# Radiotherapy linear accelerator system

**Who needs it**
- Cancer clinics that treat deep and shallow tumours in one room, and check the patient's position just before the beam goes on.

**What it is**
- A medical linear accelerator that turns about the patient, with built-in X-ray imaging and a motorised treatment couch.

**Beam**
- Photon beams of 6 and 18 MV, and electron beams.
- Source 1,000 mm from the rotation axis, as treatment planning expects.
- Field of at least 350 × 350 mm at the axis; corners may be rounded.
- Field outline shaped in steps of 6 mm or less over the middle 200 mm.
- Radiation outside the field to IEC 60601-2-1.

**Movement**
- Treats from every direction; a full turn within 70 s.
- At least 350 mm free between beam head and axis.
- All rotation axes meet within 1 mm of one point.
- Imaging with kilovolt X-rays and with the treatment beam, patient in place; stows clear of staff.
- Powered parts near the patient stop when touched.

**Couch**
- Patients up to 200 kg.
- Top goes down to 700 mm and up to 1,500 mm.
- Travels 1,300 mm lengthwise and 200 mm to either side.
- Turns 80° each way about the treatment point.

**Room**
- Clear height 2.9 m; floor recess no deeper than 400 mm.
- Mass up to 13 t, without the modulator.
- Supplies: 400 V three-phase, chilled water, compressed air at 6 bar.
- A separate modulator cabinet supplies high-voltage pulses, gun and magnet current.

**Business**
- 250 systems a year.
- Factory cost up to €900,000 each; tooling for our own parts up to €500,000 in total.

The designer's answer:

## What the room and the beam dictate

The head must pass under the patient. The source is 1,000 mm from the axis, and bend magnet, shielding and cover need nearly 290 mm behind it. So the axis stands 1,295 mm over the floor.

The other governing loads:

- **Couch:** 200 kg at full reach acts 1.07 m ahead of the pedestal's middle: 200 × 9.81 × 1.07 = 2.1 kN m.
- **Gantry:** about 6.2 t (estimate). With a cautious lever of 1.2 m ahead of its bearing, that is 73 kN m.
- **Head:** each jaw weighs about 51 kg. The four alone, 0.63 m off the axis, give 1.3 kN m of imbalance.

## Getting 18 MV under a 2.9 m ceiling

| Question | Chosen | Alternative, and why it loses |
|---|---|---|
| Direction of the accelerating guide | Horizontal, with a 270° bend magnet | Upright over the target: 1,295 + 1,000 + 25 cells × 52.5 = 3,607 mm before the gun |
| Gantry | Open C-arm on one slewing ring | Closed ring: a long couch top could not turn 80° in its bore |
| Klystron and pulse tank | In the fixed stand | On the gantry: 620 kg more to balance, and an oil tank turned upside down |
| Lines to the gantry | Wind-up loops; rotary joint for microwaves only | Slip rings: water and 25 kV gun supply would need rotary seals and insulation |
| Couch lift | Two-tier scissor | Telescopic column: the couch above takes 343 mm, leaving 357 mm at the low limit. An 800 mm stroke needs three moving stages with 90 mm overlap |
| Long travel | Telescopic, two stages | One stage: 1,300 mm stroke plus 254 mm between carriages needs rails over 1.5 m long |

A cell is half a wave at 2,856 MHz, or 52.5 mm. Over 1,312 mm, 18 MeV asks 13.7 MeV/m. The magnet needs about 1.2 T on an orbit of 50 mm.

## Shielding where it weighs least

A tenth of a 6 MV beam passes 29 mm of tungsten alloy, but about 100 mm of steel. Steel would spread the shielding outward, and every kilogram there needs counterweight. The 13 t limit therefore puts tungsten blocks close round the target. Steel weights under the axis balance the head.

Four jaws, 80 mm thick, set the rectangle. Below them, 120 leaves shape it. At 515 mm from the source, a thin leaf with its play is 2.6 mm wide and projects 2.6 / 0.515 = 5.05 mm. Forty thin pairs cover the middle 200 mm and twenty thick ones the rest. The leaves fan out from the source, and a step in each flank blocks the straight gap.

## One bearing and drive, used twice

Gantry and turntable share a crossed-roller ring of 690 × 980 mm, a 133:19 chain and a hollow servo drive. The couch loads its ring far less than the gantry does, but one set of parts serves the cost aim. On the gantry, twelve M20 screws on 760 mm see at most 4 × 73 / (12 × 0.76) = 32 kN each, well below their preload, which can exceed 100 kN even in class 8.8. Ring seats are ground, those on stand, gantry and pit plate are drilled after welding, and dowels place the rings, because the axes must meet within 1 mm.

| Axis | Needs | Has |
|---|---|---|
| Gantry | 820 N m (estimate) | 0.97 × 510 × 7 = 3,460 N m |
| Imaging shoulder, arm stretched | 780 N m (estimate) | 819 N m |
| Imaging wrist | 79 N m (estimate); the tube alone asks 32 kg × 9.81 × 0.21 m = 66 N m | 137 N m |
| Jaw, lifted | 51 kg × 9.81 = 500 N; about 520 N with friction | 850 N |
| Thick leaf, lifted | under 0.9 kg, 9 N at 60 mm tall; if made 55 mm taller, the most the head has room for, 9 × 115 / 60 = 17 N; friction comes on top and has to be worked out with the height | 20 N |
| Couch lift, lowest | 5.1 kN (estimate) | 50 kN × 0.13 = 6.5 kN |

The lift cylinder lies in the scissor's diagonal. Its lever is worst at the bottom, so that position sizes it.

## Imaging that folds away

Three arms carry the X-ray tube, its detector and the treatment-beam detector. All share links of 560 and 650 mm. Two fold beside the gantry, and the third stows in a bay between the counterweights. Sprung paddles at the kilovolt arms' elbows have 20 mm of travel. Stopping from 6°/s uses about 15 mm: 1 to the contact, 6.3 until the brake grips, and 8 to rest.

## Making 250 a year

Injection moulds for metre-sized covers would consume the tooling budget for 250 shots a year. Vacuum forming needs one simple form per cover, and asks for draft and round edges.

| Pieces | Material | Process and its demands |
|---|---|---|
| Base, stand, gantry frame, turntable | S235 plate, tube and bar | Cut or sawn, welded; most bearing seats finished last |
| Scissor links, sprockets | S355 plate | Cut; link bores reamed after welding |
| Arm links, 750 of each length | A356 | Sand-cast with 1.5° draft, milled at the joints, closed by lids |
| Large covers | ABS, 3 to 4.2 mm | Vacuum-formed, 1.2° draft on upright walls, routed; the flank covers are bent hot |
| Stand doors and roof | DC01, 2 mm | Laser-cut; doors rolled, roof folded |
| Guide cells | Copper | Turned, brazed, tuned on the bench |
| Collimator frame | 6061-T6 | Cut plate |
| Leaf roof and floor | C45 | Cut plate, milled tracks |
| Couch slide beams | 6063-T6 | Extruded, sawn |
| Couch panels | Phenolic laminate | Routed; carbon inserts in the two front panels |
| Consoles, pendants | PA12 | Powder printing, no tools |

Bought finished: tungsten parts, klystron, gun, bend chamber, X-ray tube, detectors, rings, reducers, motors and the lift cylinder.

## Cables and hoses through a turning bearing

Lines cross the gantry bearing between two combs, in bows round a drum. The inner bows are 585 mm long, where 185° takes 440. Near the target, hose would crack under radiation, so water runs in stainless bellows tube. Couch cables rise through the turntable's centre and follow the scissor.

## Building and servicing

1. Level the base frame on 16 anchors and grout it.
2. Fit the turntable, stand and gantry frame with its weights.
3. Build the beam line, then hang the collimator.
4. Fit arms and gantry covers, then the stand covers.
5. Build the couch from its bed upward.

For service, the stand doors lift off, and a 48 mm pin locks the gantry in four positions. At the drive's peak it carries 7,790 / 0.62 = 12.6 kN.

## Check against the brief

The model that follows does not yet have the changes named below. All of them must be in before its release.

| Target | Verdict |
|---|---|
| 6 and 18 MV, electrons | To be tested; the guide needs tuning and the beam optics are not yet designed |
| Source at 1,000 mm | Met: 2,295 − 1,295 = 1,000 mm to the target's middle |
| Field 350 × 350 mm | Met: 400 × 400, with corners cut by a 499 mm circle |
| Steps up to 6 mm | Met: 5.05 mm |
| Radiation outside the field | Likely missed: leaf gaps may pass about a tenth, where the standard allows a few hundredths. The leaves must be taller, by a height still to be worked out, which takes some of the room under the head. Head leakage, which at 18 MV includes neutrons, is not worked out in every direction; that must be done before release, and the result is to be tested |
| Every direction, turn in 70 s | Met: ±185°, 60 s at 6°/s |
| 350 mm free at the head | To be checked: about 405 mm under the tray guides as drawn. Taller leaves and the head's touch guard may together take no more than 55 mm of it, and neither is sized yet |
| Axes within 1 mm | Not shown: gantry sag and bearing run-out have to be worked out, and the whole is to be tested |
| Both kinds of imaging, stowed clear | Met by layout: in use the kilovolt panel's front stays about 470 mm from the axis; stowed, the nearest cover lies 770 − 174 = 596 mm behind the treatment point. Complete arm wiring to be tested |
| Stops when touched | Missed: only the imaging arms have touch guards; beam head and couch have none. Both need sprung guards that stop all drives, with more travel than stopping takes. That travel has to be worked out, and so has the couch guard's place: the top clears the stage by only 3 mm, and the beam passes through its front panels |
| 200 kg patient | Lift force met: 6.5 kN for an estimated 5.1 kN. Strength of slides, scissor and bed is not shown and must be worked out for the worst reach; sag to be tested, with about 2 mm estimated in the slide beams at 135 kg |
| Couch height | Met: 630 to 1,700 mm |
| Couch travel | Met: 1,450 mm and ±250 mm |
| Couch turn | Met: ±95° |
| Height 2.9 m, recess 400 mm | Met: about 2,580 and 340 mm |
| 13 t | Estimated 10.5 t; to be weighed |
| Supplies and modulator | Inlets met, separate for each: 400 V at 63 A, water, air through a 10 bar union, and the modulator's pulses, gun and magnet current. Cooling flow through the 10 mm bore of the water unions is still to be worked out |
| Cost and tooling | Not costed; formed covers, shared links and the shared slewing drive serve it. Both must be priced against their limits before release |

Trade-offs I accept for now, except where a change is named:

- The stretched source arm leaves its shoulder only 5% in hand, on an estimate. This stays open: the moment must be worked out from the final masses, and if it leaves no sure margin under 819 N m, the arm must get lighter or the drive larger.
- With the head down, the dome clears the turntable by only 5 to 10 mm. That can crush a foot, so the head's touch guard must also run along the dome's flanks.
- The main brakes sit behind the chains, so a broken chain would free the axis. The gantry needs a second, spring-applied brake that grips the gantry itself and closes when the chain breaks; its torque and its room beside the ring have to be worked out.
- The treatment-beam detector's shoulder and elbow must move together to leave the bay.
- The neck hatch and nose latches are bonded shut; covers come off by screws.
- Arm cables pass the lids without grommets. Bare edges can wear them through to a short, so each cable hole must get one.

design.py (build123d, millimetres) builds the pieces and their assembly, and ends with product, the parts list, where each made piece names the folder of its shop programs. Part 1 of 8:

FILE: design.py
"""Medical linear accelerator: stand, gantry, leaf collimator, three imaging arms and a couch on a turntable."""
import functools
import itertools
import math
from collections import defaultdict, namedtuple
from contextlib import contextmanager

from build123d import *


def polar(radius, angle, u=0, v=0):
    return u + radius * math.cos(math.radians(angle)), v + radius * math.sin(math.radians(angle))


def circle_of(count, d, start=0, u=0, v=0):
    return [polar(d / 2, start + 360 * k / count, u, v) for k in range(count)]


def grid(us, vs):
    return [(u, v) for u in us for v in vs]


def both(size):
    return -size, size


def around(centres, pattern):
    return [(u + du, v + dv) for u, v in centres for du, dv in pattern]


# ---- Datums. Sizes count from the room's floor under the isocentre; the base frame stands in a pit below it
PIT_DEPTH = 340
ROOM = Pos(0, 0, PIT_DEPTH)  # the assembly's z = 0 is the pit's bottom
ISO = 1295  # height of the gantry axis
TARGET = ISO + 1000
WALL, THIN = 4, 3
DRAFT = 1.2  # of formed walls that look upright
TAPER = math.tan(math.radians(DRAFT))
SEAM, GLUE, PAINT = 4, 0.1, 0.04  # gap between two covers; glue line on a trimmed rim; paint under a screw's head
DOWEL_TIGHT, DOWEL_SLIP = -0.03, 0.02  # what a reamed hole differs from its dowel
CLEAR = {2: 2.4, 3: 3.4, 4: 4.5, 5: 5.5, 6: 6.6, 8: 9, 10: 11, 12: 13.5, 16: 17.5, 20: 22}  # ISO 273 medium
PITCH = {2: 0.4, 3: 0.5, 4: 0.7, 5: 0.8, 6: 1, 8: 1.25, 10: 1.5, 12: 1.75, 16: 2, 20: 2.5}  # ISO 261 coarse

# ---- Gantry covers
FLANK_HALF, FLANK_Z, FLANK_R = 665, 780, 10500  # widest half width, its height, and the flank's radius
FLANK_SHAPE = (FLANK_HALF, FLANK_Z, FLANK_R)
GANTRY_TOP, SWING_R, EDGE_R = 2460, 1220, 45
HUB_FACE, SPLIT, GANTRY_BACK = 1100, 1260, 1820  # along the axis
FLARE = (1120, 1225, 140, 14)  # the band before the split: from, to, how far it spreads, and its edge radius
HOOD_SEAM, NECK_SEAM, NOSE_SEAM, CHIN_SEAM = 2152, 1637, 945, 320
HOOD_TAIL = (1130, 2056, 80)  # before the split the hood's rim turns down: where, to what height, and by what radius
# height, front, corner x and y, corner radius, lean of the wall
HOOD_ROWS = [(2030, -553, 413, -367, 50, 3), (2120, -548, 410, -362, 50, 4), (2200, -538, 406, -352, 60, 10), (2290, -498, 390, -318, 80, 22),
             (2390, -428, 368, -255, 110, 30), (2490, -325, 338, -165, 140, 35)]
CHIN_ROWS = [(1900, -425, 362, -205, 140, -12), (2200, -538, 400, -362, 50, -12)]
DECK_FRONT, DECK_SLOPE = (-440, 2378), 6  # the hood's deck, on which the dome stands
DECK_CREST = DECK_FRONT[0] + (GANTRY_TOP - DECK_FRONT[1]) / math.tan(math.radians(DECK_SLOPE))  # behind it the hood is level
DOME_WALL, DOME_APEX, DOME_GAP, DOME_TAIL = 4.2, 315, 1, 42  # its wall; its place along the deck; the rim's gap; how far the tail runs down under the deck's plane
DOME_SIDE_SCREWS = grid(both(150), [290])  # with the screw at the apex they surround its centre of mass
# height over the deck, reach ahead of the apex and behind it, half width; the crown clears the floor when the head is down
DOME_ROWS = [(-60, 300, 915, 382), (0, 286, 800, 368), (54, 270, 640, 346), (101, 245, 450, 298), (134, 203, 275, 226), (153, 140, 146, 142), (161, 72, 64, 68),
             (163, 24, 22, 22)]
DOME_PLAN = [(0.5, -0.85), (0.87, -0.48), (1.02, 0.17), (1.04, 0.58), (0.8, 0.87)]  # shares of the half width and of the reach
ARCH = [(-600, 1948), (420, 2052, 1500), (900, 1925, 600), (HUB_FACE, 1690, 280), (HUB_FACE, 740)]
THROAT_HALF, COVE = 545, 20  # at the split; radius of its inside corners
HATCH = (350, 1702, 1768)  # width, from, to
NOSE_FACE, NOSE_BROW, NOSE_SLOPE = 822, 722, 31
NOSE_PLAN, SCOOP_PLAN = [(450, NOSE_FACE, 200), (540, 852, 62), (572, 1300)], [(535, 720), (610, 1380)]
NOSE_SCOOP, NOSE_SHOULDER, BROW_EDGE = 200, 75, 16  # radii: of the sweep from the brow up into the hub face, of its two sides, and of its front edge
LATCH_X, LATCHES, LATCH_GRIP = 368, [(-20, 20, 550, 616), (-13, 13, 372, 545)], 452
DOOR_HALF, DOOR_R, DOOR_TOP, FLAP_TOP = 298, 1166, 772, 822
FLAP_SPAN, FLAP_PIN = (106, 190), (193, -2 * WALL)  # up the brow, and under it
FLAP_HINGE, FLAP_HINGE_X, FLAP_SWING = 50, 245, 22
DOOR_WINDOW = (-245, 245, 186, 493)
SHOULDER = (650, 1180)  # axis of each kV arm
POD_R, POD_TOP, POD_WINDOW = 125, 1590, 532
BEZEL = [(303, 1049, 55), (271, 1554, 35)]
BEZEL_SCREWS = [(s * x, z) for s in (1, -1) for x, z in ((255, 1095), (235, 1515))]
DIAL_R = 180
DRUM_R, DRUM_SEAM, DRUM_FACE, DRUM_LEAN, DRUM_EDGE = 402, 1874, 1734, 8, 46
COLLAR_SHOULDER, HEAD_MOUTH = 26, (368, 22)  # radius of its top edge; the oval through which the collimator passes: radius, and stretch to the rear
EYE = (140, 40, 56)  # readout window: half length, height over and under the seam

# ---- Stand covers
STAND_HALF, STAND_Z, STAND_R = 684, 1050, 7500
STAND_FRONT, DOOR_FRONT, STAND_BACK = 1868, 2000, 3170
STAND_SILL, STAND_EAVE, STAND_TOP = 238, 2405, 2450
PLINTH_HALF, PLINTH_FRONT = 600, 2100
SHEET = 2

# ---- Imager covers
SOURCE_Y, SOURCE_FACE, SOURCE_SEAM, SOURCE_BACK = 770, -532, -612, -945
SOURCE_MOUTH, SOURCE_END = (348, 528), (324, 410)  # width and height at the seam and at the back
VENT = [(-640, -212, 22), (-640, 212, 22), (-895, 158, 22), (-895, -158, 22)]
VENT_HOLE, VENT_PITCH = 12, 18
TUBE_CABLES, TUBE_PLUG = grid([-691, -739], [SOURCE_Y + 50]), 38
PANEL_X, PANEL_FACE, PANEL_BACK, PANEL_HALF = (578, 1218), 622, 750, 276
PANEL_WINDOW = (790, 1160, ISO - 232, ISO + 240)

# ---- Couch covers
PEDESTAL_Y = -1288  # middle of the bellows
BELLOWS = (544, 1058, 50, 32)  # width, length, corner cut, depth of a pleat; 1330 of cloth for the 1217 of the full lift
BELLOWS_FOOT, TABLE_Z = 140, 760
TIERS = [(BELLOWS_FOOT, 316), (348, 529), (561, TABLE_Z)]
SKIRT_HALF, SKIRT_BACK, SKIRT_NOSE = 298, -1852, -525
SKIRT_BUTTONS, SKIRT_SWITCH, SWITCH_LUG = grid(both(64), [78]) + grid(both(84), [47]), [(0, 40)], 17
STAGE_HALF, STAGE_Y, STAGE_Z, CHANNEL_HALF = 300, (-1845, -790), (783, 995), 178
CONSOLE, PENDANT_SOCKETS = (-1180, -852, 886, 972), grid(both(120), [838])
TABLE_DECK_HALF, TABLE_DECK_Z, TROUGHS = 440, (825, 850), [(-1480, -1364, 840), (-1010, -985, 828)]  # for the cables and the rack: from, to, floor
TOP_Z, TOP_HALF, TOP_THICK, TOP_CHAMFER, INDEX_PITCH = 1103, 265, 20, 3, 140
TOP_JOINTS = (-2890, -2612, -1668, -1198, -715)  # ends of the four panels
FRAME_Z, FRAME_HALF = 998, 250
SLIDE_DOG, BEAM_GROOVES, HOUSING_NOTCHES, NOTCH_DEEP = (-2270, 890), (898, 914), (-60, 0, 60), 8
HOUSING_HALF, HOUSING_BACK, HOUSING_STEP, HOUSING_Z = 106, -2608, -2568, (888, 904)  # its underside steps up behind the motor
HOUSING_EAR, HOUSING_TAIL = (132, 12), 82  # reach and thickness of the ears on the beams' ends; half width behind the step
FOOT_SETBACK, FOOT_LIP, FOOT_HALF, FOOT_STEP = 34, 1061, (174, 218, 247), -2682  # the shell steps out to the frame's width

# ---- Joint drives: hollow strain-wave unit, frameless motor, brake and encoder
Drive = namedtuple("Drive", "name size flange flange_t pcd count screw body depth floor out out_pcd out_screw shaft bore end end_pcd hub "
                            "motor stator rotor rotor_bore stack torque brake brake_long rated peak")
LARGE = Drive("Large", 45, 195, 16, 180, 18, 6, 160, 44, 12, 134, 100, 8, 62, 52, 70, 61, 108, "Large", 115, 86, 72, 25, 4.3, "Brake", 24, 510, 1147)
SMALL = Drive("Small", 32, 147, 11, 132, 12, 5, 115, 32, 10, 97, 72, 5, 44, 36, 54, 45, 85, "Small", 100, 74, 62, 15, 2.4, "Brake", 24, 137, 372)
# A shoulder's motor runs at 400 rpm and gives 980 N m after the reducer, which bears 819; the stretched source arm asks 780.
HEAVY = LARGE._replace(motor="Shoulder", stack=50, torque=8.2, brake="Shoulder brake", brake_long=44, rated=819)
REDUCTION, JOINT_GAP, DRIVE_SCREWS = 160, 4, 12
QUILL, CABLE_BORE = 36, 25  # the rotor shaft's tail, and the way through it
CAN_FLANGE, CAN_END = 6, 8
BRAKE_D, BRAKE_PCD = 100, 86
READER_SCREWS, MOTOR_LEADS = [(38, -9), (38, 9)], polar(BRAKE_PCD / 2 - 2, 120)

# ---- Slewing drives of gantry and turntable, from the fixed plate's face
Ring = namedtuple("Ring", "bore race outside low high inner_pcd outer_pcd screw count start dowel")
MAIN_RING = Ring(690, 830, 980, 80, 105, 760, 930, 20, 12, 15, 16)
READER_GAP, RING_READER_SCREWS = 2, grid([14], both(14))
Chain = namedtuple("Chain", "pitch roller tooth plate wheel pinion centres")
CHAIN_PIN = (8.28, 36.1)  # of the main chains; a connecting link stands 5.4 further out
MAIN_CHAIN = Chain(25.4, 15.88, 15, 21, 133, 19, 924)  # ISO 606 16B-1, 158 links; it wraps 120 degrees of the pinion
RING_SPACER, PINION_SPACER, MOUNT_HALF, PILLAR_D = 70, 20, 120, 30
PILLARS = grid(both(98), both(98))
MOUNT_Z = MAIN_RING.high - PINION_SPACER - JOINT_GAP
CARRIED_THICK = 40

# ---- Bought guides and small drives
Guide = namedtuple("Guide", "size wide high top block long holes screw deep sink pitch")
GUIDE_25 = Guide(25, 23, 22, 36, 48, 84, (35, 35), 6, 8, 9, 60)
GUIDE_15 = Guide(15, 15, 10, 16, 32, 58, (25, 25), 3, 4, 4.5, 40)
GEARMOTOR_D, GEARMOTOR_LONG, GEARMOTOR_SHAFT, GEARMOTOR_REACH = 52, 135, 12, 52
GEARMOTOR_EARS, HUB_BORE = [(-37, 0), (37, 0)], 12.02
BOARD, BOARD_HOLES, BOARD_THICK, BOARD_LIFT = (100, 60), grid(both(45), both(25)), 1.6, 8
TERMINAL_X, BUS_X, ENCODER_X, BRAKE_X, SOCKET_Y = 43.5, (-44.5, -36.5), (-34, -22, -10), 20, 24
POT_X, POT_Y = (13, 24), 26.6
SWITCH_LONG, SWITCH_GAP = 50, 1  # proximity switch M8 x 1

# ---- Couch mechanism
PIT_Z, PIT_THICK, DISC_Z, DISC_R, RIM_R, RIM_Z = -234, 40, (-4, 2), 677, 700, (-18, 2)
RIM_POST_D, RIM_POSTS = 20, circle_of(12, DISC_R + RIM_R + 3, 15)
# The drive's hatch lies under the room's floor covering, which is cut round it; the cup keeps the grout off the drive.
HATCH_HALF, HATCH_THICK, HATCH_POSTS, DRIVE_CUP = 370, 15, grid(both(340), (680, 1060)), (100, 62, 10)  # the cup's radius, depth and corner
PLATE_ANCHORS, FOOT_ANCHORS, ANCHOR_HIGH = grid(both(480), both(420)), grid(both(115), [0]), 135
DISC_SCREWS = [polar(640, a) for a in range(-60, 241, 30)]
RISER_HALF, BED_NOSE, RISER_BOLTS = 195, -545, grid((-125, -50, 50, 125), (-570, -620))
RISER_DUCT, DUCT_D = (0, -595), 40
RISER_APRON = [(262, -532, 20), (322, -645)]  # it lies flush in the disc, on both sides of the skirt's nose
BED_Z, SKIRT_SCREWS = (16, 46), [(y, 33) for y in (-1662, -1407, -863)]
LINK, LINK_WIDE, LINK_THICK, PIN_D, BUSH_D, ROLLER_D = 870, 72, 20, 22, 25, 40
LINK_BELLY, DOUBLER_THICK = 70, 30
PIVOT_Y, PIVOT_Z = PEDESTAL_Y + 434, (95, 722)
# A flange of a bush or roller lies between any two layers. Frames and cheeks are welded in jigs, which set their widths.
THRUST, END_PLAY = 1.5, 0.2
LAYERS = [130 + k * (LINK_THICK + THRUST) for k in range(3)]  # inner link, outer link and cheek, from the middle
LIFT_RANGE = (630 - TOP_Z, 1700 - TOP_Z)
RISE = (PIVOT_Z[1] - PIVOT_Z[0]) / 2
SPAN = math.sqrt(LINK ** 2 - RISE ** 2)
TRACK = [PIVOT_Y - math.sqrt(LINK ** 2 - (RISE + lift / 2) ** 2) for lift in LIFT_RANGE]
CHEEK_SCREWS = [PEDESTAL_Y + y for y in (-470, -150, 70, 470)]
# The lift cylinder lies in the scissor's diagonal. Lowered, it has a lever of 0.13, and 200 kg on the couch ask 40 of its 50 kN.
DIAGONAL, *DIAGONAL_ENDS = (math.sqrt(LINK ** 2 + 3 * (RISE + lift / 2) ** 2) for lift in (0, *LIFT_RANGE))
CROSSHEAD, TRUNNION_SEAT, CROSSHEAD_BOLTS, LIFT_MOTOR = 50, 37, grid(both(20), [0]), (82, 0, 480)
SHIFT, STAGE_MID, TABLE_TOP, TABLE_HALF, TABLE_DUCT = 250, sum(STAGE_Y) / 2, TABLE_Z + 20, STAGE_HALF - 2, (-90, -1060)
LATERAL_RAIL, LATERAL_RAIL_Z, LATERAL_RAIL_SCREWS = (29, 63), 815, range(-240, 241, 80)
STAGE_BEAM_Y, STAGE_PLATE_Z = TABLE_DECK_HALF + LATERAL_RAIL[0], (TABLE_DECK_Z[1] + 3, TABLE_DECK_Z[1] + 9)
RIM_SCREW_X, SIDE_SCREWS, TABLE_POSTS = TABLE_HALF - 12, (-1660, -1280, -940), grid(both(245), (-1690, -1120, -940))
MODULE, BACKLASH, PINION_TEETH, PINION_HUB, RACK_LONG = 2, 0.2, 20, (22, 36), 560
RACK_Y, RACK_Z, RACK_SCREWS = sum(TROUGHS[1][:2]) / 2, STAGE_PLATE_Z[0] - 20 + MODULE, (-250, -60, 60, 250)
LATERAL_MOTOR = (0, RACK_Y - (PINION_HUB[1] + GEARMOTOR_REACH) / 2, RACK_Z - MODULE * PINION_TEETH / 2)
REACH, BEAM_Y, BEAM_X, BEAM_Z = 1450, (-2458, -1378), (90, 150), (878, 962)
FLANK_RAIL_Z, STAGE_BLOCKS, TOP_BLOCKS = 940, (-1688, -1424), (-2400, -2146)
WALL_X, WALL_GROOVE, WALL_FEET, STAGE_COVER_SCREWS = BEAM_X[1] + GUIDE_25.top + 8, 2.5, both(220), (-420, 0, 420)
BLOCK_SHIM, KEY_MODULE, FINGER_GAP = 0.5, ((-250, -1560), (30, 60)), 28
BELT_MOTOR_X, BELT_MOTOR_WALL, IDLER_THROW, CLAMP_THICK = -34, 8, 4, 8
BELT_X, BELT_Z, BELT_WIDE, PULLEY_D, PULLEYS = -58, 920, 25, 50, (-2522, -1430)
CLAMPS = (-1530, -2400)  # on the stage and on the top
POST_NECK, BELT_GUARD_X, BELT_GUARD_SCREWS = (4, 12, 34), BEAM_X[0] + 6, (-360, -120, 120, 360)  # the neck's thickness, from, to
BELT_TRAY_X, STAGE_POST, STAGE_POST_SCREWS = -22, (40, 65, 6, 23), grid([50], both(32))  # the post's half length, its foot's reach, its neck from and to
HOUSING_SCREWS = grid(both(HOUSING_TAIL - 15), [HOUSING_BACK + 15])
END_PANEL_GAP, END_PANEL_SCREWS = 36, grid(both(140), [800])
SIDE_BAR_SCREWS = (-2440, -2360, -2180, -2020, -1800)
FRAME_SCREWS, BEAM_SCREWS, PANEL_PINS = (-2500, -2250, -1940), (-2060, -1880, -1700), (-1620, -1250, -1150, -790)
CARBON_X, CARBON_Y = (189, 229), (-2100, -745)
SIDE_RAIL_Z, SIDE_RAIL_X, SIDE_RAIL_POSTS = 1052, (272, 281.5), (-2545, -2112, -1690)
SIDE_RAIL_HIGH = 28.6  # the US surgical rail, 1 1/8 x 3/8 inch
INSERT, INSERT_THICK, INSERT_LEDGE = (396, 440), 15, 10
PENDANT_X, PENDANT_Y, PENDANT_TOP = 232, -1862, 988

# ---- Stand
STAND_SHAPE = (STAND_HALF, STAND_Z, STAND_R)
BASE_BEAM_X, BASE_WALL, BASE_PADS, SOLE_Z = 450, 8, (2220, 3050), (6, 46)
BASE_FEET = (1400, *BASE_PADS)  # the first pair stands ahead of the centre of gravity
FACE_Y, STAND_SIDE_X, STAND_RIBS, RIB_THICK = (2010, 2070), (490, 520), (2090, 3130), 15
DOOR_SCREW_Z, ROOF_SCREWS, BACK_SCREWS, PLINTH_SCREWS = (330, 1250, 2300), (2200, 3050), (150, 1250, 2300), (2250, 3020)
BACK_HOLE = 6.5  # wide for its M5 screws, which lie 2150 apart
FRONT_POSTS = [(470, 420), (190, 330), (460, 2150), (90, 2300)]
# The lock pin is hardened and tempered to 32 HRC; the drive's peak torque bends it with 310 MPa at the plunger's hole.
LOCK_HOLES, LOCK_STROKE, LOCK_D, LOCK_KNOB, LOCK_DOWEL = circle_of(4, 1240, 45, 0, ISO), 70, 48, 62, 10
LOCK_STOP, LOCK_SWITCH = FACE_Y[1] - FACE_Y[0] + LOCK_DOWEL / 2 + 0.1, (FACE_Y[1] + LOCK_STROKE + 18, LOCK_HOLES[0][1])  # the switch sees the knob only when it is right out
PLUNGER_Z = (FACE_Y[1] - FACE_Y[0] - LOCK_STROKE) / 2  # its ball springs out behind the stand face, or in front of it
KLYSTRON_Y, TANK_HIGH, CIRCULATOR_Y, ROTARY_Y = 2860, 560, (2200, 2490), (1900, 2040)
FLEX_LONG, ROTARY_DOWELS, BRIDGE_DOWELS = 150, grid(both(115), [0]), grid(both(370), [0])
KLYSTRON_FACE, KLYSTRON_INPUT, KLYSTRON_BOX = CIRCULATOR_Y[1] + FLEX_LONG - KLYSTRON_Y, 90, 260  # its output flange; heights of its drive socket and terminal box
WAVEGUIDE_RISER, STAY_THICK, STAY_SCREWS, STAY_EAR = 1600, 12, grid(both(190), both(18)), (17, 45)
WAVEGUIDE, WAVEGUIDE_WALL = (76.2, 38.1), 2  # WR-284
FLANGE, FLANGE_BOLTS, SEAL_GROOVE = (114.3, 76.2), grid((-32.54, 0, 32.54), both(29.56)) + grid(both(48.61), both(14.68)), 2  # CPR-284G
INLET, UNIONS, STAND_STOP = (-380, 130), grid((290, 350, 430), [130]), (400, 1400)  # unions: chilled water in and out, compressed air
PULSE_INLETS, MAGNET_INLETS, TUBE_INLETS = grid((-430, -355), (680, 755)), grid([-280], (680, 755)), grid([-280], (830, 905))
(GUN_INLET, DOSE_INLET, CONTROL_INLET), FOCUS_INLETS = grid([-430], (830, 905, 980)), grid([-355], (830, 905))
SOLENOID_INLETS, HEATER_INLET = grid([-205], (830, 905)), (-205, 680)
DOOR_SWITCH_SCREWS, RETURN_PORTS = grid([STAND_HALF - 36], (STAND_Z - 11, STAND_Z + 11)), grid(both(60), [35])
FILLER = (0, -68)  # the header tank's neck stands clear of the flow switches, which sweep a radius of 52 as they are screwed in
# Wind-up: each line, in a sleeve of PTFE braid, is tied into a comb on the stand and one on the gantry.
# It bows out 585 long between them, and 185 degrees round the drum take 440; the outermost lines have 545 for 465.
WIND_DRUM, WIND_R, WIND_BOW, COMB_THICK, COMB_SCREWS = 160, 130, 330, 15, grid(both(315), [165])
COMB_EDGE, COMB_EYE, WIND_BEND = 86, 26, 60
# middle, and half spacing of the four feet
SOLE_UNITS = {"Pulse tank": ((0, KLYSTRON_Y), (285, 230)), "Water pump": ((-310, 2400), (90, 150)), "Heat exchanger": ((290, 2400), (130, 110)),
              "Gas bottle": ((395, 2860), (62, 62))}
RACK_UNITS = {"Drive supply": ((2400, 1900), (110, 150)), "Servo amplifier": ((2660, 1900), (80, 150)), "Contactor": ((2815, 1900), (45, 70)),
              "Pump starter": ((2910, 1900), (30, 70)), "Safety relay": ((3005, 1900), (45, 70)), "Microwave driver": ((2700, 2200), (150, 60))}
RACK_THICK, RACK_SCREWS_Y = 8, grid((2200, 3080), (1760, 2040))

# ---- Gantry frame and beam line
REAR_Y, BULKHEAD_Y, COLUMN_X, BOOM_X = (1780, GANTRY_BACK), (1390, 1420), (460, 500), (250, 290)
BOOM_SEAT_Z, HEAD_Z, TARGET_DECK_Z = (1690, 1720), (2060, 2100), (2190, 2220)
GANTRY_RIBS, UPPER_RIB_Z, LOWER_RIB_Z, REAR_SCREW_Z = (1240, 1300), (1700, 2010), (400, 860), (500, 1300, 2250)
TERMINAL_BOX, DOSE_MONITORS = ((0, 800), (110, 35)), [((x, 800), (60, 35)) for x in both(270)]
HEAD_PLATE_D, HOOD_SCREWS, CHIN_SCREWS = 778, (560, 1170), ((-190, 2128), (250, 2128))
WEIGHT_THICK, WEIGHT_TOP, WEIGHT_BOLTS = 140, 735, grid(both(340), (330, 620))
# The stowed MV arm lies in a bay between four side weights: its half width, and its height over the forearm and over the upper arm
ARM_BAY, SIDE_WEIGHT_THICK, SIDE_WEIGHT_BOLTS = (205, 560, 752), 190, grid(both(340), (240, 400, 560))
TRIM_THICK, TRIM_BOLTS = 120, [(1480, 640), (1660, 640)]
GUIDE_Z, GUIDE_START, GUIDE_D, CELL, CELLS = 2335, 150, 110, 52.5, 12  # a cell is half a wave at 2856 MHz
FEED_Z, FEED_WALL = 23.5, 1.6  # the waveguide runs on into the coupler as a pocket, whose floor is a thin iris
BEAM_HOLE, COUPLER_Y = 10, GUIDE_START + CELLS * CELL + FEED_Z
# The guide is biperiodic: accelerating and coupling cavities take turns, each resonates at 2856 MHz, and two holes in each wall couple them by 2 %.
CAVITY_D, END_CAVITY_D, COUPLER_CAVITY_D, CAVITY_LONG, IRIS = 79.57, 80, 78.8, 42.5, 3
COUPLING_D, COUPLING_HOLE, COUPLING_SPOTS, CELL_SEAT = 77.47, 22, grid(both(26), [0]), 86
TUNER_D, TUNER_WALL, COUPLER_SLOT = 9, 2, (32, 20)  # the floor of a tuner's hole is dented until its cavity is in tune
GASKET_D, KNIFE_D, KNIFE_Z = (63.6, 82.4), 77.2, (17.8, 18.4)  # DN63 CF
GUN_Y, GUN_BOLTS = GUIDE_START + (2 * CELLS + 1) * CELL, circle_of(8, 92, 22.5)  # DN63 CF
SADDLES, COIL_LONG, COIL_SCREWS, SADDLE_SCREWS = (340, 1272), 380, [(-58, -58), (58, -58)], grid(both(78), [0])
PIPE_D, PIPE_BORE, PIPE_X, PIPE_Y, WINDOW_THICK, TARGET_DUCT = 10, 8.1, GUIDE_D / 2, (175, 1430), 16, 16
SADDLE_BOLTS, SADDLE_SHIM, COIL_BORE = grid([0], (-35, -100)), 1, 134
BOOM_BOLTS = around(grid(SADDLES, [GUIDE_Z]), SADDLE_BOLTS)
DECK_PILLARS, YOKE_FEET = grid(both(205), both(225)), (-140, 99)
# Bend magnet: 18 MeV ask 1.24 T on an orbit of 50. With the fringe that is 19 mWb, which returns through 17800 mm2 of yoke back at 1.07 T.
YOKE_Y, YOKE_Z, CHAMBER_Y, CHAMBER_TOP, COIL_LEADS = (-170, 114), (2312, 2485), (-134, 34), 2469, (12, 2447)
YOKE_BOLTS, POLE_BOLTS = grid([-153], (2340, 2440)) + grid([75], (2380, 2455)), grid([-115], (2331, 2450))
SHIELD_BOLTS = grid(both(200), both(50))
CF_FACE, CF_CONE = 19, [(46, 7), (52, 5), (52, 0)]  # a DN63 CF flange for a clamp in two halves: radius, and distance behind its face
VACUUM_JOINT, CF_CLAMP_LUG, CF_CLAMP_SCREWS = GUIDE_START - CF_FACE - 0.5, (1.5, 15.5), grid(both(69), [0])
END_SHIELD_TOP, END_SHIELD_BOLTS, PRIMARY_HIGH = 2385, grid(both(110), both(225)), 93
DECK_DOWELS, DECK_DOWEL, DOME_FOOT = [(-215, -170), (215, 170)], 16, 6
MIRROR_Z, MIRROR_TILT, MIRROR_SCREWS, LAMP_SCREWS = HEAD_Z[0] + 6, 45, grid([-30], both(78)), grid([305], both(12))
MIRROR, LAMP_NOSE = (-81, 55, 58), 30  # the film's lower and upper end and its half width
LAMP = polar(TARGET - MIRROR_Z, 2 * MIRROR_TILT - 90, 0, MIRROR_Z)  # the film's underside shows this pinhole where the target is
SHIELD_TOP, SHIELD_LID, CAROUSEL, CAROUSEL_R, TARGET_STROKE = 2490, 40, (-112, 0), 112, 30
FILTER_D, FILTER_RIM, FILTER_SCREWS, HUB_SCREWS = 78, 104, grid([0], both(46)), circle_of(3, 40, 60)  # the beam's cone is 76 wide at the filter
INDEX_R, INDEX_HOLE = 62, 6.02
CAROUSEL_LOCK = polar(INDEX_R, -90, *CAROUSEL)
CYLINDER_SCREWS, PRIMARY_SCREWS, CHAMBER_SCREWS = grid((108, 138), both(18)), circle_of(4, 150, 45), circle_of(4, 170)[1:]
CYLINDER_FOOT, TARGET_SCREWS, TARGET_SWITCHES = 20, grid([31], both(7)), grid((110, 110 + TARGET_STROKE), [0])
# Three switches read three holes in the carousel: each of its six places has a code of its own, and none is all on or all off.
CODE_R, CODE_HOLE, CAROUSEL_Z = 42, 14, TARGET_DECK_Z[0] - 54
CODE_HOLES, CODE_SWITCHES = [polar(CODE_R, a) for a in (150, 270, 330)], [polar(CODE_R, a, *CAROUSEL) for a in (120, 180, 240)]

# ---- Collimator
HEAD_RING = Ring(440, 520, 600, 24, 36, 480, 570, 8, 8, 0, 10)
HEAD_CHAIN = Chain(9.525, 6.35, 5, 8.2, 195, 15, 332)  # ISO 606 06B-1, 204 links
CHAIN_IDLERS, CHAIN_IDLER_D = grid([314], both(40)), 26  # they wrap the chain 180 degrees round the pinion
PINION_BLOCK, PINION_BLOCK_BOLTS, PINION_SET_Z = 28, grid([345], both(60)), 11
JAW_BOX_Z, JAW_WALL, JAW, JAW_LEVEL, JAW_LEAN = (1841, 2007), (212, 224), (300, 80, 126), 41, 3
# A ball bush at each end of both bores: the screw's offset loads each with 380 N, and lifting a jaw asks 520 of the drive's 850 N.
JAW_BUSH_D, JAW_BUSH_LONG, JAW_BUSH_FRONT = 24, 30, 8
JAW_CROWN, NUT_POCKET, JAW_OPEN_STOP = 3, 10.5, (-130, 24)  # at full overtravel a jaw's back still lies outside the primary cone
JAW_SHAFTS, (JAW_STOP, JAW_SCREW) = grid(both(100), [0]), grid(both(130), [0])
WALL_SCREWS = grid(both(110), both(sum(JAW_WALL) / 2)) + grid(both(sum(JAW_WALL) / 2), both(110))
MOTOR_EARS, NUT_EARS, LEAD_SCREW_LONG = grid([0], both(23)), grid([0], both(15)), 183
BASE_Z, LEAF_RAIL_Y, LEAF_RAIL_LONG, CARRIAGE_BLOCK = JAW_BOX_Z[0] - 10, 148, 500, 180
LEAF_X, LEAF_Z, LEAF_HIGH, LEAF_PLAY, LEAF_STROKE = (100, 260), 1780, 59.6, 0.1, 75
CARRIAGE_RANGE = (-128, 10)  # at the isocentre a leaf goes from 200 over the centre line to clear a field of 400
LEAF_BANK, LEAF_ROWS = [5] * 10 + [2.5] * 40 + [5] * 10, (7, 21)
LEAF_FOCUS, LEAF_TONGUE, LEAF_RIB, LEAF_BEAD, LEAF_TRACK = TARGET - LEAF_Z, 0.4, 30.85, 1.4, 1.5
LEAF_STEP, LEAF_SLOT = 29, 2.4  # height of the tongue, and of the slot for the screw
BANK_HALF, CHEEK, FLOOR_Z = 111, 14, (LEAF_Z - 36, LEAF_Z - 30)
CARRIAGE_X, CARRIAGE_DRIVE = (100, 265), (192, 1787)
CARRIAGE_SCREWS, MOTOR_PLATE_SCREWS = grid((120, 235), both(BANK_HALF + CHEEK / 2)), grid(both(BANK_HALF + CHEEK / 2), both(18))
LUG_X = 197
LUG_SCREWS, HANGER_SCREWS = grid([LUG_X], both(16)), grid([234], both(15))
FACE_PILLARS, MOUNT_SCREWS, TRAY_SCREWS = grid(both(215), both(245)), circle_of(6, 500, 30), grid(both(110), both(172))
TRAY_SLOT, TRAY_CATCHES = (7, 6.5), grid(both(138), [0])  # depth and height, for a tray of 6
TRAY_SWITCH, TRAY_BOLT, TRAY_DUCT = (-90, 0), 4.5, (30, -205)  # the bolt stands so far into the slot
MOUNT_PIN = (-238, 44)  # it clocks an electron applicator
HEAD_BOARDS, LEAF_SUPPLY = [(0, -250, 0), (138, -282, 27), (-138, -282, -27)], ((0, 275), (135, 32))

# ---- Imaging arms
UPPER_ARM, FOREARM = 560, 650  # the three arms share their links
# A link's cover: depth under the joint face, how far it stands out from the lid's outline, and its lean
UPPER_CAP_ROWS, UPPER_CAP_BEND = [(-14, 8, 2), (128, 3, 11), (193, -21, 20)], 160
FOREARM_CAP_ROWS = [(-14, 7, 1), (112, 4, 7), (193, -15, 13)]
CAP_EDGE, CAP_RIM = 26, 1
LINK_DRAFT, CAST_FLOOR, CAST_WEB, LINK_PAD = 1.5, 14.5, 8, (122, 35)  # the floor as cast, and between its pads; root pad's diameter and middle pad's half width
LINK_HIGH, SHOULDER_HIGH, TUB_HIGH, TUB_WALL, SHOULDER_FOOT = 193, 213, 100, 6, 150
BLOCK_HIGH, LID, LID_EDGE, LID_DUCTS = 70, 6, 10, grid([250], both(36))
FOOT_BOLTS, SHOULDER_ROOM = grid(both(45), (-18, -52)), SHOULDER_HIGH + 6
CAP_POSTS = {UPPER_ARM: (130, 360), FOREARM: (360, 530)}
# At 6 degrees a second a paddle moves 1 to its contact, 6.3 until the brake grips, and 8 at most while gantry and motor stop.
LINK_BOARD, PADDLE_LIFT, PADDLE_TRAVEL, PADDLE_SPOTS, GUARD_LEAD = 201, 25, 20, grid((130, 270), [0]), (11, 25)  # the lead's place beside the switch, and under the cap
ON_LINK = Pos(LINK_BOARD, 0, -LARGE.floor) * Rot(180, 0, 0)  # its driver board
GUARD_SPOTS = {UPPER_ARM: [(UPPER_ARM - x, y) for x, y in PADDLE_SPOTS[::-1]], FOREARM: PADDLE_SPOTS}
KV_POSE, MV_POSE, MV_SHOULDER = (-35, 110), (120, -38.5), (1240, 772)  # directions of upper arm and forearm
TUBE_X, TUBE_LUG, TUBE_BOSSES = -715, [(-809, 807), (-782, 846)], [(735, ISO - 120), (735, ISO + 120)]
SOURCE_RECESS, SOURCE_SCREWS = 35, [(SOURCE_Y + u, ISO + v) for u, v in grid(both(92), both(70))]
PANEL_MIDDLE = (sum(PANEL_WINDOW[:2]) / 2, ISO)
DETECTOR_SCREWS, DETECTOR_THICK, MV_MIDDLE, MV_SLIDE_Z = grid(both(140), both(190)), 45, (0, 340), 610
# A detector's cross slide: x along it, z from the back of the tray
PANEL_SHIFT, SHIFT_RAIL, SHIFT_RAILS, SHIFT_BLOCKS, SHIFT_TOP = 160, 500, both(80), both(45), GUIDE_15.top + 8
SHIFT_AXIS, SHIFT_NUT_X, SHIFT_MOTOR_X = (-130, 18), -8, 180
BRACKET_SCREWS, SHIFT_LUG_SCREWS = grid([0], (-60, 0, 60)), grid([SHIFT_NUT_X - 10], (-88, -70))
SHIFT_HANGER_SCREWS = around([(SHIFT_MOTOR_X - 6, SHIFT_AXIS[0])], grid([0], both(14)))


# ======== Sketches and features that the pieces share
AXES = {"X": Vector(1, 0, 0), "Y": Vector(0, 1, 0), "Z": Vector(0, 0, 1)}
CUT, KEEP = Mode.SUBTRACT, Mode.INTERSECT


def across(axis, at):
    """The plane square to an axis. Its two sizes are (y, z), (x, z) or (x, y)."""
    return {"X": Plane.YZ.offset(at), "Y": Plane.XZ.offset(-at), "Z": Plane.XY.offset(at)}[axis]


def outline(*corners):
    """A closed outline. A corner is (u, v) or (u, v, radius); (u, v, "arc") lies on an arc between its neighbours."""
    edges = []
    for before, corner, following in zip(corners[-1:] + corners[:-1], corners, corners[1:] + corners[:1]):
        if corner[-1] == "arc":
            edges.append(Edge.make_three_point_arc(before[:2], corner[:2], following[:2]))
        elif following[-1] != "arc":
            edges.append(Edge.make_line(corner[:2], following[:2]))
    with BuildSketch() as sketch:
        add(Face(Wire(edges)))
        for u, v, radius in (c for c in corners if len(c) == 3 and c[2] not in (0, "arc")):
            fillet(sketch.vertices().sort_by_distance((u, v))[0], radius)
    face = sketch.sketch.face()
    return face if face.normal_at().Z > 0 else -face


def symmetric(*corners):
    """An outline from its right half."""
    return outline(*corners, *((-c[0], *c[1:]) for c in reversed(corners) if c[0]))


def rect(u0, u1, v0, v1, radius=0):
    return outline((u0, v0, radius), (u1, v0, radius), (u1, v1, radius), (u0, v1, radius))


def disc(d, u=0, v=0):
    return Face(Wire.make_circle(d / 2, Plane((u, v, 0))))


def hexagon(flats):
    return outline(*circle_of(6, flats / math.cos(math.pi / 6)))


def lever(r0, r1, length):
    """Two round ends and their tangents, along x."""
    s = (r0 - r1) / length
    c = math.sqrt(1 - s * s)
    return outline((r0 * s, r0 * c), (-r0, 0, "arc"), (r0 * s, -r0 * c),
                   (length + r1 * s, -r1 * c), (length + r1, 0, "arc"), (length + r1 * s, r1 * c))


def inset(face, by):
    return Face(face.outer_wire().offset_2d(-by, Kind.INTERSECTION)) if by else face


def slab(axis, start, end, faces, mode=Mode.ADD):
    """Extrudes one sketch or several along an axis."""
    faces = faces if isinstance(faces, list) else [faces]
    return extrude([across(axis, start) * f for f in faces], end - start, dir=AXES[axis], mode=mode)


def holes(axis, start, end, d, spots):
    slab(axis, start, end, [disc(d, *spot) for spot in spots], CUT)


def sunk_holes(axis, face, end, size, spots, below=0):
    """Clearance holes with countersinks for ISO 10642 screws, whose heads lie flush or below the face."""
    holes(axis, face, end, CLEAR[size], spots)
    countersinks([Plane(across(axis, face).from_local_coords(s), z_dir=AXES[axis] * (face - end)) for s in spots], size, below)


def countersinks(planes, size, below=0):
    r = 1.12 * size + below
    with Locations(*planes):
        Cone(size / 2, r, r - size / 2, align=(Align.CENTER, Align.CENTER, Align.MAX), mode=CUT)


def holes_at(planes, d, depth):
    """Holes square to a curved or slanted face."""
    with Locations(*planes):
        Cylinder(d / 2, 2 * depth, mode=CUT)


def turned(*profile, mode=Mode.ADD):
    """Revolves (radius, z) corners about z."""
    revolve(Plane.XZ * outline(*profile), Axis.Z, mode=mode)


def lofted(plane, rows, wall=0, mode=Mode.ADD, ruled=False):
    """Lofts (level, sketch, lean) rows; with a wall, the room inside them."""
    loft([plane.offset(level - wall * math.sin(math.radians(lean))) * inset(face, wall * math.cos(math.radians(lean)))
          for level, face, lean in rows], ruled=ruled, mode=mode)


def drafted(axis, start, end, at, face, wall=0, mode=Mode.ADD):
    """A prism that narrows from start to end by the draft, with the sketch's size at `at`, less the wall."""
    sense = math.copysign(TAPER, end - start)
    loft([across(axis, level) * inset(face, wall + sense * (level - at)) for level in (start, end)], ruled=True, mode=mode)


def blend(part, tool, radius):
    """Keeps what lies inside the tool, and rounds the edge where the two meet."""
    before = part.part
    add(tool, mode=KEEP)
    on = lambda shape, edge: shape.shell().distance_to(edge @ 0.5) < 0.01
    open_end = part.part.bounding_box().max.Y - 1
    fillet([e for e in part.edges() if (e @ 0.5).Y < open_end and on(before, e) and on(tool, e)], radius)


def inside_corners(shape):
    """The edges at which two faces meet in a valley."""
    normals = {}
    for face in shape.faces():
        for edge in face.edges():
            normals.setdefault(edge, []).append(face.normal_at(edge @ 0.5))
    return [edge for edge, n in normals.items() if n[0].dot(n[-1]) < 0.95 and shape.is_inside(edge @ 0.5 + (n[0] - n[-1]).normalized() / 2)]


def cover(form, wall, x=both(4000), y=both(4000), z=both(4000), windows=()):
    """A formed shell: the form less its room, trimmed to x, y and z, less its (axis, from, to, sketch) windows."""
    with BuildPart() as shell:
        add(form(0))
        slab("Z", *z, rect(*x, *y), KEEP)
        add(form(wall), mode=CUT)
        for window in windows:
            slab(*window, CUT)
    return shell.part


def mirrored(piece):
    with BuildPart() as other:
        mirror(piece, Plane.YZ)
    return other.part


def flank(z, half=FLANK_HALF, widest=FLANK_Z, radius=FLANK_R):
    """Half width of a barrelled side at a height."""
    return half - radius + math.sqrt(radius ** 2 - (z - widest) ** 2)


def flank_spots(ys, zs, side=1, shape=FLANK_SHAPE):
    """Screw seats on a barrelled side, looking outward."""
    half, widest, radius = shape
    return [Plane((side * flank(z, *shape), y, z), z_dir=(side * (flank(z, *shape) - half + radius), 0, z - widest))
            for y, z in grid(ys, zs)]


def plate(axis, start, end, shape, *drilled, windows=()):
    """A flat piece with windows and (diameter, spots) through holes."""
    with BuildPart() as piece:
        slab(axis, start, end, shape)
        for window in windows:
            slab(axis, start, end, window, CUT)
        for d, spots in drilled:
            holes(axis, start, end, d, spots)
    return piece.part


def sleeve(outside, bore, start, end, edge=0.5):
    with BuildPart() as piece:
        turned((bore / 2, start), (outside / 2, start), (outside / 2, end), (bore / 2, end))
        if edge:
            chamfer(piece.edges().filter_by(GeomType.CIRCLE), edge)
    return piece.part


def slot(u0, u1, v, wide):
    return Pos(u0, v) * lever(wide / 2, wide / 2, u1 - u0)


# ======== Gantry covers
@functools.cache
def gantry_section():
    with BuildSketch() as section:
        add(symmetric((flank(0), 0), (FLANK_HALF, FLANK_Z, "arc"), (flank(GANTRY_TOP), GANTRY_TOP)))
        add(symmetric((0, ISO - SWING_R, "arc"), (SWING_R, ISO), (SWING_R, 3000)), mode=KEEP)
        fillet(section.vertices(), EDGE_R)
    return section.sketch.face()


def head_plan(front, x, y, radius, half):
    """Bowed front and straight sides, which are `half` wide at the split and run on past it."""
    return symmetric((0, front, "arc"), (x, y, radius), (half + 40 * (half - x) / (SPLIT - y), SPLIT + 40))


DECK = Plane((0, *DECK_FRONT), x_dir=(1, 0, 0), z_dir=(0, *polar(1, 90 + DECK_SLOPE)))
DOME = DECK.shift_origin(DECK.from_local_coords((0, DOME_APEX)))
BROW = Plane((0, NOSE_FACE, NOSE_BROW), x_dir=(1, 0, 0), z_dir=(0, *polar(1, 90 + NOSE_SLOPE)))


@functools.cache
def hood_form(wall):
    rise = math.tan(math.radians(DECK_SLOPE))
    side = outline((DECK_FRONT[0] - 200, DECK_FRONT[1] - 200 * rise), (DECK_CREST, GANTRY_TOP, 600), (1500, GANTRY_TOP), (1500, 2000), (-640, 2000))
    with BuildPart() as form:
        lofted(Plane.XY, [(z, head_plan(*plan, flank(z)), lean) for z, *plan, lean in HOOD_ROWS], wall)
        blend(form, slab("X", -900, 900, inset(side, wall), Mode.PRIVATE), EDGE_R - wall)
    return form.part


def make_hood():
    with BuildPart() as hood:
        add(cover(hood_form, WALL, y=(-900, SPLIT - SEAM), z=(HOOD_TAIL[1], 3000), windows=hood_windows()))
        slab("X", -900, 900, rect(-800, HOOD_TAIL[0], 1900, HOOD_SEAM + SEAM / 2, HOOD_TAIL[2]), CUT)
        holes("Z", 2400, 2500, CLEAR[5], grid(both(sum(BOOM_X) / 2), HOOD_SCREWS))
    return hood.part


def hood_windows():
    return [("Z", 2500, 2350, rect(-256, 256, -205, 205, 25))]


def ring_under(skin, share, wall):
    """A level ring of points one wall inside a lofted skin, at a share of its height."""
    spots = [(skin.position_at(k / 60, share), skin.normal_at(k / 60, share)) for k in range(60)]
    drop = wall * sum(n.Z for _, n in spots) / len(spots)
    return [p - Vector(n.X, n.Y) * (wall - drop * n.Z) / (1 - n.Z ** 2) - Vector(0, 0, drop) for p, n in spots]


@functools.cache
def dome_form(wall):
    plan = [(0, -1), *DOME_PLAN, (0, 1), *((-u, v) for u, v in reversed(DOME_PLAN))]
    rings = [[Vector(u * half, v * (back if v > 0 else front), z) for u, v in plan] for z, front, back, half in DOME_ROWS]
    if wall:
        rings = [ring_under(dome_form(0).faces().sort_by(SortBy.AREA)[-1], k / 14, wall) for k in range(15)]
    middle = rings[len(rings) // 3]
    knots = [0, *itertools.accumulate((b - a).length for a, b in zip(middle, middle[1:] + middle[:1]))]
    with BuildPart() as form:
        for ring in rings:
            with BuildSketch(Plane.XY.offset(ring[0].Z)):
                with BuildLine():
                    add(Edge.make_spline([(p.X, p.Y) for p in ring], periodic=True, parameters=knots))
                make_face()
        loft()
    return form.part


@functools.cache
def dome_side_seats():
    hits = [max(dome_form(0).find_intersection_points(Axis((*spot, 0), (0, 0, 1))), key=lambda hit: hit[0].Z) for spot in DOME_SIDE_SCREWS]
    return [Plane(spot, z_dir=normal) for spot, normal in hits]

def dome_rim():
    """Where the rim leaves the deck's plane to follow the level hood, and where it ends: along the deck, and over it."""
    crest = (DECK_CREST - DECK_FRONT[0]) / math.cos(math.radians(DECK_SLOPE)) - DOME_APEX
    return (crest, DOME_GAP), (crest + (DOME_GAP + DOME_TAIL) / math.tan(math.radians(DECK_SLOPE)), -DOME_TAIL)


def make_dome():
    crest, end = dome_rim()
    with BuildPart() as dome:
        add(cover(dome_form, DOME_WALL, z=(-DOME_TAIL, 400)))
        slab("X", -500, 500, outline((-400, DOME_GAP), crest, end, (end[0], -100), (-400, -100)), CUT)
        holes("Z", 100, 300, CLEAR[8], [(0, 0)])
        holes_at(dome_side_seats(), CLEAR[8], 10)
    return dome.part


@functools.cache
def band_form(wall):
    """The band in which the front covers spread to the gantry's full section."""
    start, end, spread, radius = FLARE
    lean = math.atan2(spread, end - start)
    shift, back = (r * math.tan(lean / 2) for r in (wall, radius))
    rim = lambda y: (GANTRY_RIBS[0] - RIB_THICK / 2 - y) * TAPER
    edge = [(end + back - (radius - wall) * math.sin(a), rim(end + back) + radius - (radius - wall) * math.cos(a)) for a in (lean, lean / 2, 0)]

    def section(by):
        with BuildSketch() as sketch:
            shape = (FLANK_HALF - by, FLANK_Z, FLANK_R - by)
            add(symmetric((flank(0, *shape), 0), (shape[0], FLANK_Z, "arc"), (flank(2300, *shape), 2300)))
            add(symmetric((0, ISO - SWING_R + by, "arc"), (SWING_R - by, ISO), (SWING_R - by, 3000)), mode=KEEP)
            fillet(sketch.vertices(), EDGE_R - wall)
        return sketch.sketch.face()
    with BuildPart() as form:
        for rows in ([(start + shift, spread + wall), edge[0]], edge, [edge[-1], (SPLIT + 60, wall + rim(SPLIT + 60))]):
            loft([across("Y", y) * section(by) for y, by in rows])
    return form.part


def band_seats(zs):
    return [spot.offset(12 * TAPER) for side in both(1) for spot in flank_spots(GANTRY_RIBS[:1], zs, side)]


def arch_side():
    return outline(*ARCH, (1500, ARCH[-1][1]), (1500, 2300), (ARCH[0][0], 2300))


@functools.cache
def throat_form(wall):
    """Chin, arch and hub face as one body."""
    side, top = arch_side(), CHIN_ROWS[1]
    with BuildPart() as form:
        slab("Z", 780, top[0], inset(head_plan(*top[1:5], THROAT_HALF), wall))
        slab("Z", 700, 2300, rect(-900, 900, CHIN_SEAM - 60, 1500), KEEP)
        arch = slab("X", -900, 900, inset(side, wall), KEEP)
        fillet([e for e in form.edges() if abs((e @ 0.5).X) > 400 and arch.shell().distance_to(e @ 0.5) < 0.01], 30 - wall)
        add(band_form(wall))
    return form.part


@functools.cache
def chin_form(wall):
    side = outline(*ARCH[:2], ARCH[2][:2], (ARCH[2][0], 2300), (ARCH[0][0], 2300))
    _, _, x, y, _, _ = CHIN_ROWS[1]
    half = x + (THROAT_HALF - x) * (CHIN_SEAM - y) / (SPLIT - y)
    plan = lambda front, x, y, radius: symmetric((0, front, "arc"), (x, y, radius), (half + 50 * (half - x) / (CHIN_SEAM - y), CHIN_SEAM + 50))
    with BuildPart() as form:
        lofted(Plane.XY, [(z, plan(*sizes), lean) for z, *sizes, lean in CHIN_ROWS], wall)
        blend(form, slab("X", -900, 900, inset(side, wall), Mode.PRIVATE), 30 - wall)
    return form.part


def chin_windows():
    radius, stretch = HEAD_MOUTH
    return [("Z", 1900, 2100, Rot(0, 0, 90) * slot(0, stretch, 0, 2 * radius))]


def neck_windows():
    return [(axis, end, start, sketch) for axis, start, end, sketch in chin_windows()]


def neck_notches():
    """For the hood's two tails."""
    return [("Y", 1400, FLARE[1] - 19, rect(*sorted((side * 520, side * 610)), HOOD_TAIL[1] - SEAM, HOOD_SEAM + 14, 8)) for side in both(1)]


def make_chin_cover():
    with BuildPart() as chin:
        add(cover(chin_form, WALL, y=(-900, CHIN_SEAM - 1), z=(1800, HOOD_SEAM - SEAM / 2), windows=chin_windows()))
        holes_at(chin_seats(0) + chin_seats(1), CLEAR[5], 10)
    return chin.part


@functools.cache
def neck_form(wall):
    with BuildPart() as form:
        add(throat_form(wall))
        slab("Z", NECK_SEAM - 45, HOOD_SEAM + 40, rect(-900, 900, 0, 1500), KEEP)
        fillet(inside_corners(form.part), COVE + wall)
    return form.part


def make_neck_cover():
    with BuildPart() as neck:
        add(cover(neck_form, WALL, y=(CHIN_SEAM + 1, SPLIT - SEAM), z=(NECK_SEAM + SEAM / 2, HOOD_SEAM - SEAM / 2), windows=neck_windows() + neck_notches()))
        holes_at(band_seats(UPPER_RIB_Z), CLEAR[5], 10)
    return neck.part


@functools.cache
def hub_form(wall):
    x, y = SHOULDER
    plan = symmetric((340, HUB_FACE + 45), (560, y - POD_R, 200), (x + POD_R, y - POD_R, POD_R), (x + POD_R + 7, 1340))
    with BuildPart() as form:
        slab("Z", 860, 1700, inset(plan, wall))
        drafted("Y", 1400, 1000, SPLIT - SEAM, rect(-900, 900, 800, POD_TOP + 3), wall, KEEP)
        fillet([e for e in form.edges() if (e @ 0.5).Y < 1290 and (e @ 0.5).Z > POD_TOP - 20], 22 - wall)
        add(throat_form(wall))
        drafted("Y", 1300, 1000, SPLIT - SEAM, rect(-900, 900, NOSE_SEAM + SEAM / 2, NECK_SEAM + 10), wall, KEEP)
        fillet(inside_corners(form.part), COVE + wall)
        fillet([e for e in form.edges() if (e @ 0.5).Y < 1290 and (e @ 0.5).Z < NOSE_SEAM + 20], 10 - wall)
    return form.part


def hub_windows():
    reach = 205
    source, panel, cables = (ISO - 8, ISO + reach), (ISO - reach, ISO + reach), (968, 1052)
    return [("Y", 1000, 1120, disc(2 * DIAL_R - 20, 0, ISO)),
            ("Y", 1000, 1112, rect(-900, -POD_WINDOW, *source, 12)), ("X", -900, -700, rect(1000, 1400, *source, 12)),
            ("Y", 1000, 1112, rect(POD_WINDOW, 900, *panel, 12)), ("X", 900, 700, rect(1000, 1400, *panel, 12)),
            ("Y", 1000, 1112, rect(-900, -620, *cables, 12)), ("X", -900, -700, rect(1000, 1200, *cables, 12))]


def make_hub_cover():
    with BuildPart() as hub:
        add(cover(hub_form, THIN, y=(900, SPLIT - SEAM), z=(900, NECK_SEAM - SEAM / 2), windows=hub_windows()))
        sunk_holes("Y", HUB_FACE, 1120, 5, BEZEL_SCREWS)
    return hub.part


def nose_scoop(wall):
    """The brow sweeps up into the hub face, between two round shoulders."""
    brow = lambda y: (y, NOSE_BROW + (y - NOSE_FACE) * math.tan(math.radians(NOSE_SLOPE)))
    back = HUB_FACE + 9
    with BuildPart() as scoop:
        top = slab("X", -900, 900, inset(outline((700, 0), brow(700), (*brow(back), NOSE_SCOOP), (back, 1250), (1400, 1250), (1400, 0)), wall))
        slab("Z", 20, 1200, inset(symmetric(*SCOOP_PLAN), wall), KEEP)
        fillet([e for e in scoop.edges() if abs((e @ 0.5).X) > 400 and top.shell().distance_to(e @ 0.5) < 0.01], NOSE_SHOULDER - wall)
    return scoop.part


@functools.cache
def nose_form(wall):
    belly = Plane.XY.offset(ISO) * outline((0, 760), (SWING_R - 30 - wall, 760), (SWING_R - 6 - wall, 1340), (0, 1340))
    with BuildPart() as form:
        slab("Z", 0, 1100, inset(symmetric(*NOSE_PLAN), wall))
        blend(form, revolve(belly, Axis((0, 0, ISO), (0, 1, 0)), mode=Mode.PRIVATE), 26 - wall)
        blend(form, nose_scoop(wall), BROW_EDGE - wall)
        add(band_form(wall))
        slab("Z", 0, NOSE_SEAM + 50, rect(-900, 900, 700, 1500), KEEP)
        fillet(inside_corners(form.part), 10 + wall)
    return form.part


def door_outline(gap, top):
    half, radius = DOOR_HALF - gap, DOOR_R - gap
    return symmetric((0, ISO - radius, "arc"), (half, ISO - math.sqrt(radius ** 2 - half ** 2), 12), (half, top, 12))


def nose_windows():
    return [("Y", 700, 1060, door_outline(0, FLAP_TOP)), *(("Y", 800, 850, Pos(x, 0) * rect(*size, 7)) for x in both(LATCH_X) for size in LATCHES)]


def make_nose_cover():
    with BuildPart() as nose:
        add(cover(nose_form, WALL, y=(700, SPLIT - SEAM), z=(0, NOSE_SEAM - SEAM / 2), windows=nose_windows()))
        holes_at(band_seats(LOWER_RIB_Z), CLEAR[5], 10)
    return nose.part


def door_windows():
    return [("Y", 900, 700, rect(*DOOR_WINDOW, 12)), ("Y", 1000, 700, rect(-500, 500, -100, 1000) - door_outline(7, DOOR_TOP))]


def make_imager_door():
    return cover(nose_form, WALL, x=both(DOOR_HALF), y=(700, 1000), windows=door_windows())


@functools.cache
def flank_form(wall):
    with BuildPart() as form:
        slab("Y", SPLIT - 40, GANTRY_BACK + 40, inset(gantry_section(), wall))
    return form.part


def flank_windows():
    return [("X", 800, 550, rect(1200, 1400, ISO - SHOULDER_ROOM, ISO + SHOULDER_ROOM, 20))]


def make_right_flank_cover():
    with BuildPart() as side:
        add(cover(flank_form, WALL, x=(SEAM / 2, 900), y=(SPLIT + SEAM, GANTRY_BACK + 8), windows=flank_windows()))
        holes_at(flank_spots(GANTRY_RIBS[1:], UPPER_RIB_Z + LOWER_RIB_Z) + flank_spots([sum(REAR_Y) / 2], REAR_SCREW_Z), CLEAR[5], 10)
    return side.part


def make_left_flank_cover():
    return mirrored(make_right_flank_cover())


def eye_windows():
    half, over, under = EYE
    eye = outline((-half - 20, DRUM_SEAM, 9), (0, DRUM_SEAM - under, "arc"), (half + 20, DRUM_SEAM, 9), (0, DRUM_SEAM + over, "arc"))
    return [("X", 450, 300, eye), ("X", -450, -300, eye)]


@functools.cache
def drum_form(wall):
    low, high = DRUM_FACE + wall, DRUM_SEAM + 20
    radius = lambda z: DRUM_R - wall + math.tan(math.radians(DRUM_LEAN)) * (z - DRUM_SEAM)
    with BuildPart() as form:
        turned((0, low), (radius(low), low, DRUM_EDGE - wall), (radius(high), high), (0, high))
    return form.part


def drum_windows():
    return [("Z", 1700, 1760, disc(440)), *eye_windows()]


def make_drum_cover():
    with BuildPart() as drum:
        add(cover(drum_form, WALL, z=(1700, DRUM_SEAM - 3), windows=drum_windows()))
        holes("Z", 1700, 1760, CLEAR[5], MOUNT_SCREWS)
    return drum.part


@functools.cache
def collar_form(wall):
    """Its top follows the chin's underside, and turns in by a round shoulder."""
    low, high = DRUM_SEAM - 20, HEAD_Z[1]
    radius = lambda z: DRUM_R - wall - (z - DRUM_SEAM) * TAPER
    under_chin = outline(*ARCH[:2], ARCH[2][:2], (ARCH[2][0], 1700), (ARCH[0][0], 1700))
    with BuildPart() as form:
        turned((0, low), (radius(low), low), (radius(high), high), (0, high))
        slab("X", -500, 500, inset(under_chin, wall + GLUE), KEEP)
        fillet([e for e in form.edges() if e.bounding_box().min.Z > DRUM_SEAM], COLLAR_SHOULDER - wall)
    return form.part


def make_collar():
    return cover(collar_form, WALL, z=(DRUM_SEAM + 3, HEAD_Z[1]), windows=neck_windows() + eye_windows())


def make_bezel():
    with BuildPart() as bezel:
        slab("Y", HUB_FACE - 5, HUB_FACE, symmetric(*BEZEL))
        holes("Y", 1000, 1120, 2 * DIAL_R + 1, [(0, ISO)])
    return bezel.part


# ======== Standard parts and drive units
CAP_HEAD = {3: 5.5, 4: 7, 5: 8.5, 6: 10, 8: 13, 10: 16, 12: 18, 16: 24, 20: 30}
BUTTON_HEAD = {3: 5.7, 4: 7.6, 5: 9.5, 6: 10.5, 8: 14}
SOCKET = {3: 2.5, 4: 3, 5: 4, 6: 5, 8: 6, 10: 8, 12: 10, 16: 14, 20: 17}


def standard_screw(kind, d, length):
    shank = [(0, -length), (d / 2, -length)]
    with BuildPart() as screw:
        if kind == "Cap":
            top, key = d, SOCKET[d]
            turned(*shank, (d / 2, 0), (CAP_HEAD[d] / 2, 0), (CAP_HEAD[d] / 2, top), (0, top))
        elif kind == "Button":
            top, key = 0.55 * d, 0.8 * SOCKET[d]
            turned(*shank, (d / 2, 0), (BUTTON_HEAD[d] / 2, 0), (BUTTON_HEAD[d] / 2, 0.15 * d), (0.45 * d, top), (0, top))
        elif kind == "Countersunk":
            top, key = 0, 0.8 * SOCKET[d]
            turned(*shank, (d / 2, -0.62 * d), (1.12 * d, 0), (0, 0))
        else:
            top, key = 0, d / 2
            turned(*shank, (d / 2, 0), (0, 0))
        slab("Z", top, top - 0.45 * d, hexagon(key), CUT)
    return screw.part


def panel_nut(size, thick):
    return plate("Z", -thick, 0, hexagon(round(1.2 * size)), (size, [(0, 0)]))


def drive_levels(u):
    """From the link's outer face: the reducer's seat and input end, and the inside and outside of the can's end."""
    seat = -u.floor - u.flange_t
    end = seat - u.depth - 8
    return seat, end, end - u.stack - 13, end - u.stack - 13 - CAN_END


def reducer_housing(u):
    seat = drive_levels(u)[0]
    with BuildPart() as housing:
        turned((u.shaft / 2 + 0.1, seat - u.depth), (u.body / 2 - 1, seat - u.depth), (u.body / 2, seat - u.depth + 1), (u.body / 2, seat),
               (u.flange / 2, seat), (u.flange / 2, -u.floor), (u.body / 2, -u.floor), (u.body / 2, JOINT_GAP - 2), (u.body / 2 - 1, JOINT_GAP - 1),
               (u.out / 2 + 0.1, JOINT_GAP - 1), (u.out / 2 + 0.1, seat + 2), (u.shaft / 2 + 0.1, seat + 2))
        holes("Z", seat, 0, CLEAR[u.screw], circle_of(u.count, u.pcd, 30))
    return housing.part


def reducer_output(u):
    with BuildPart() as output:
        add(sleeve(u.out, u.shaft + 1, drive_levels(u)[0] + 2.1, JOINT_GAP))
        holes("Z", JOINT_GAP, JOINT_GAP - 2 * u.out_screw - 2, u.out_screw, circle_of(DRIVE_SCREWS, u.out_pcd))
    return output.part


def wave_generator(u):
    end = drive_levels(u)[1]
    with BuildPart() as shaft:
        turned((u.bore / 2, end), (u.end / 2, end), (u.end / 2, end + 7.9), (u.shaft / 2, end + 7.9), (u.shaft / 2, JOINT_GAP - 1), (u.bore / 2, JOINT_GAP - 1))
        holes("Z", end, end + 6, 4, circle_of(6, u.end_pcd))
    return shaft.part
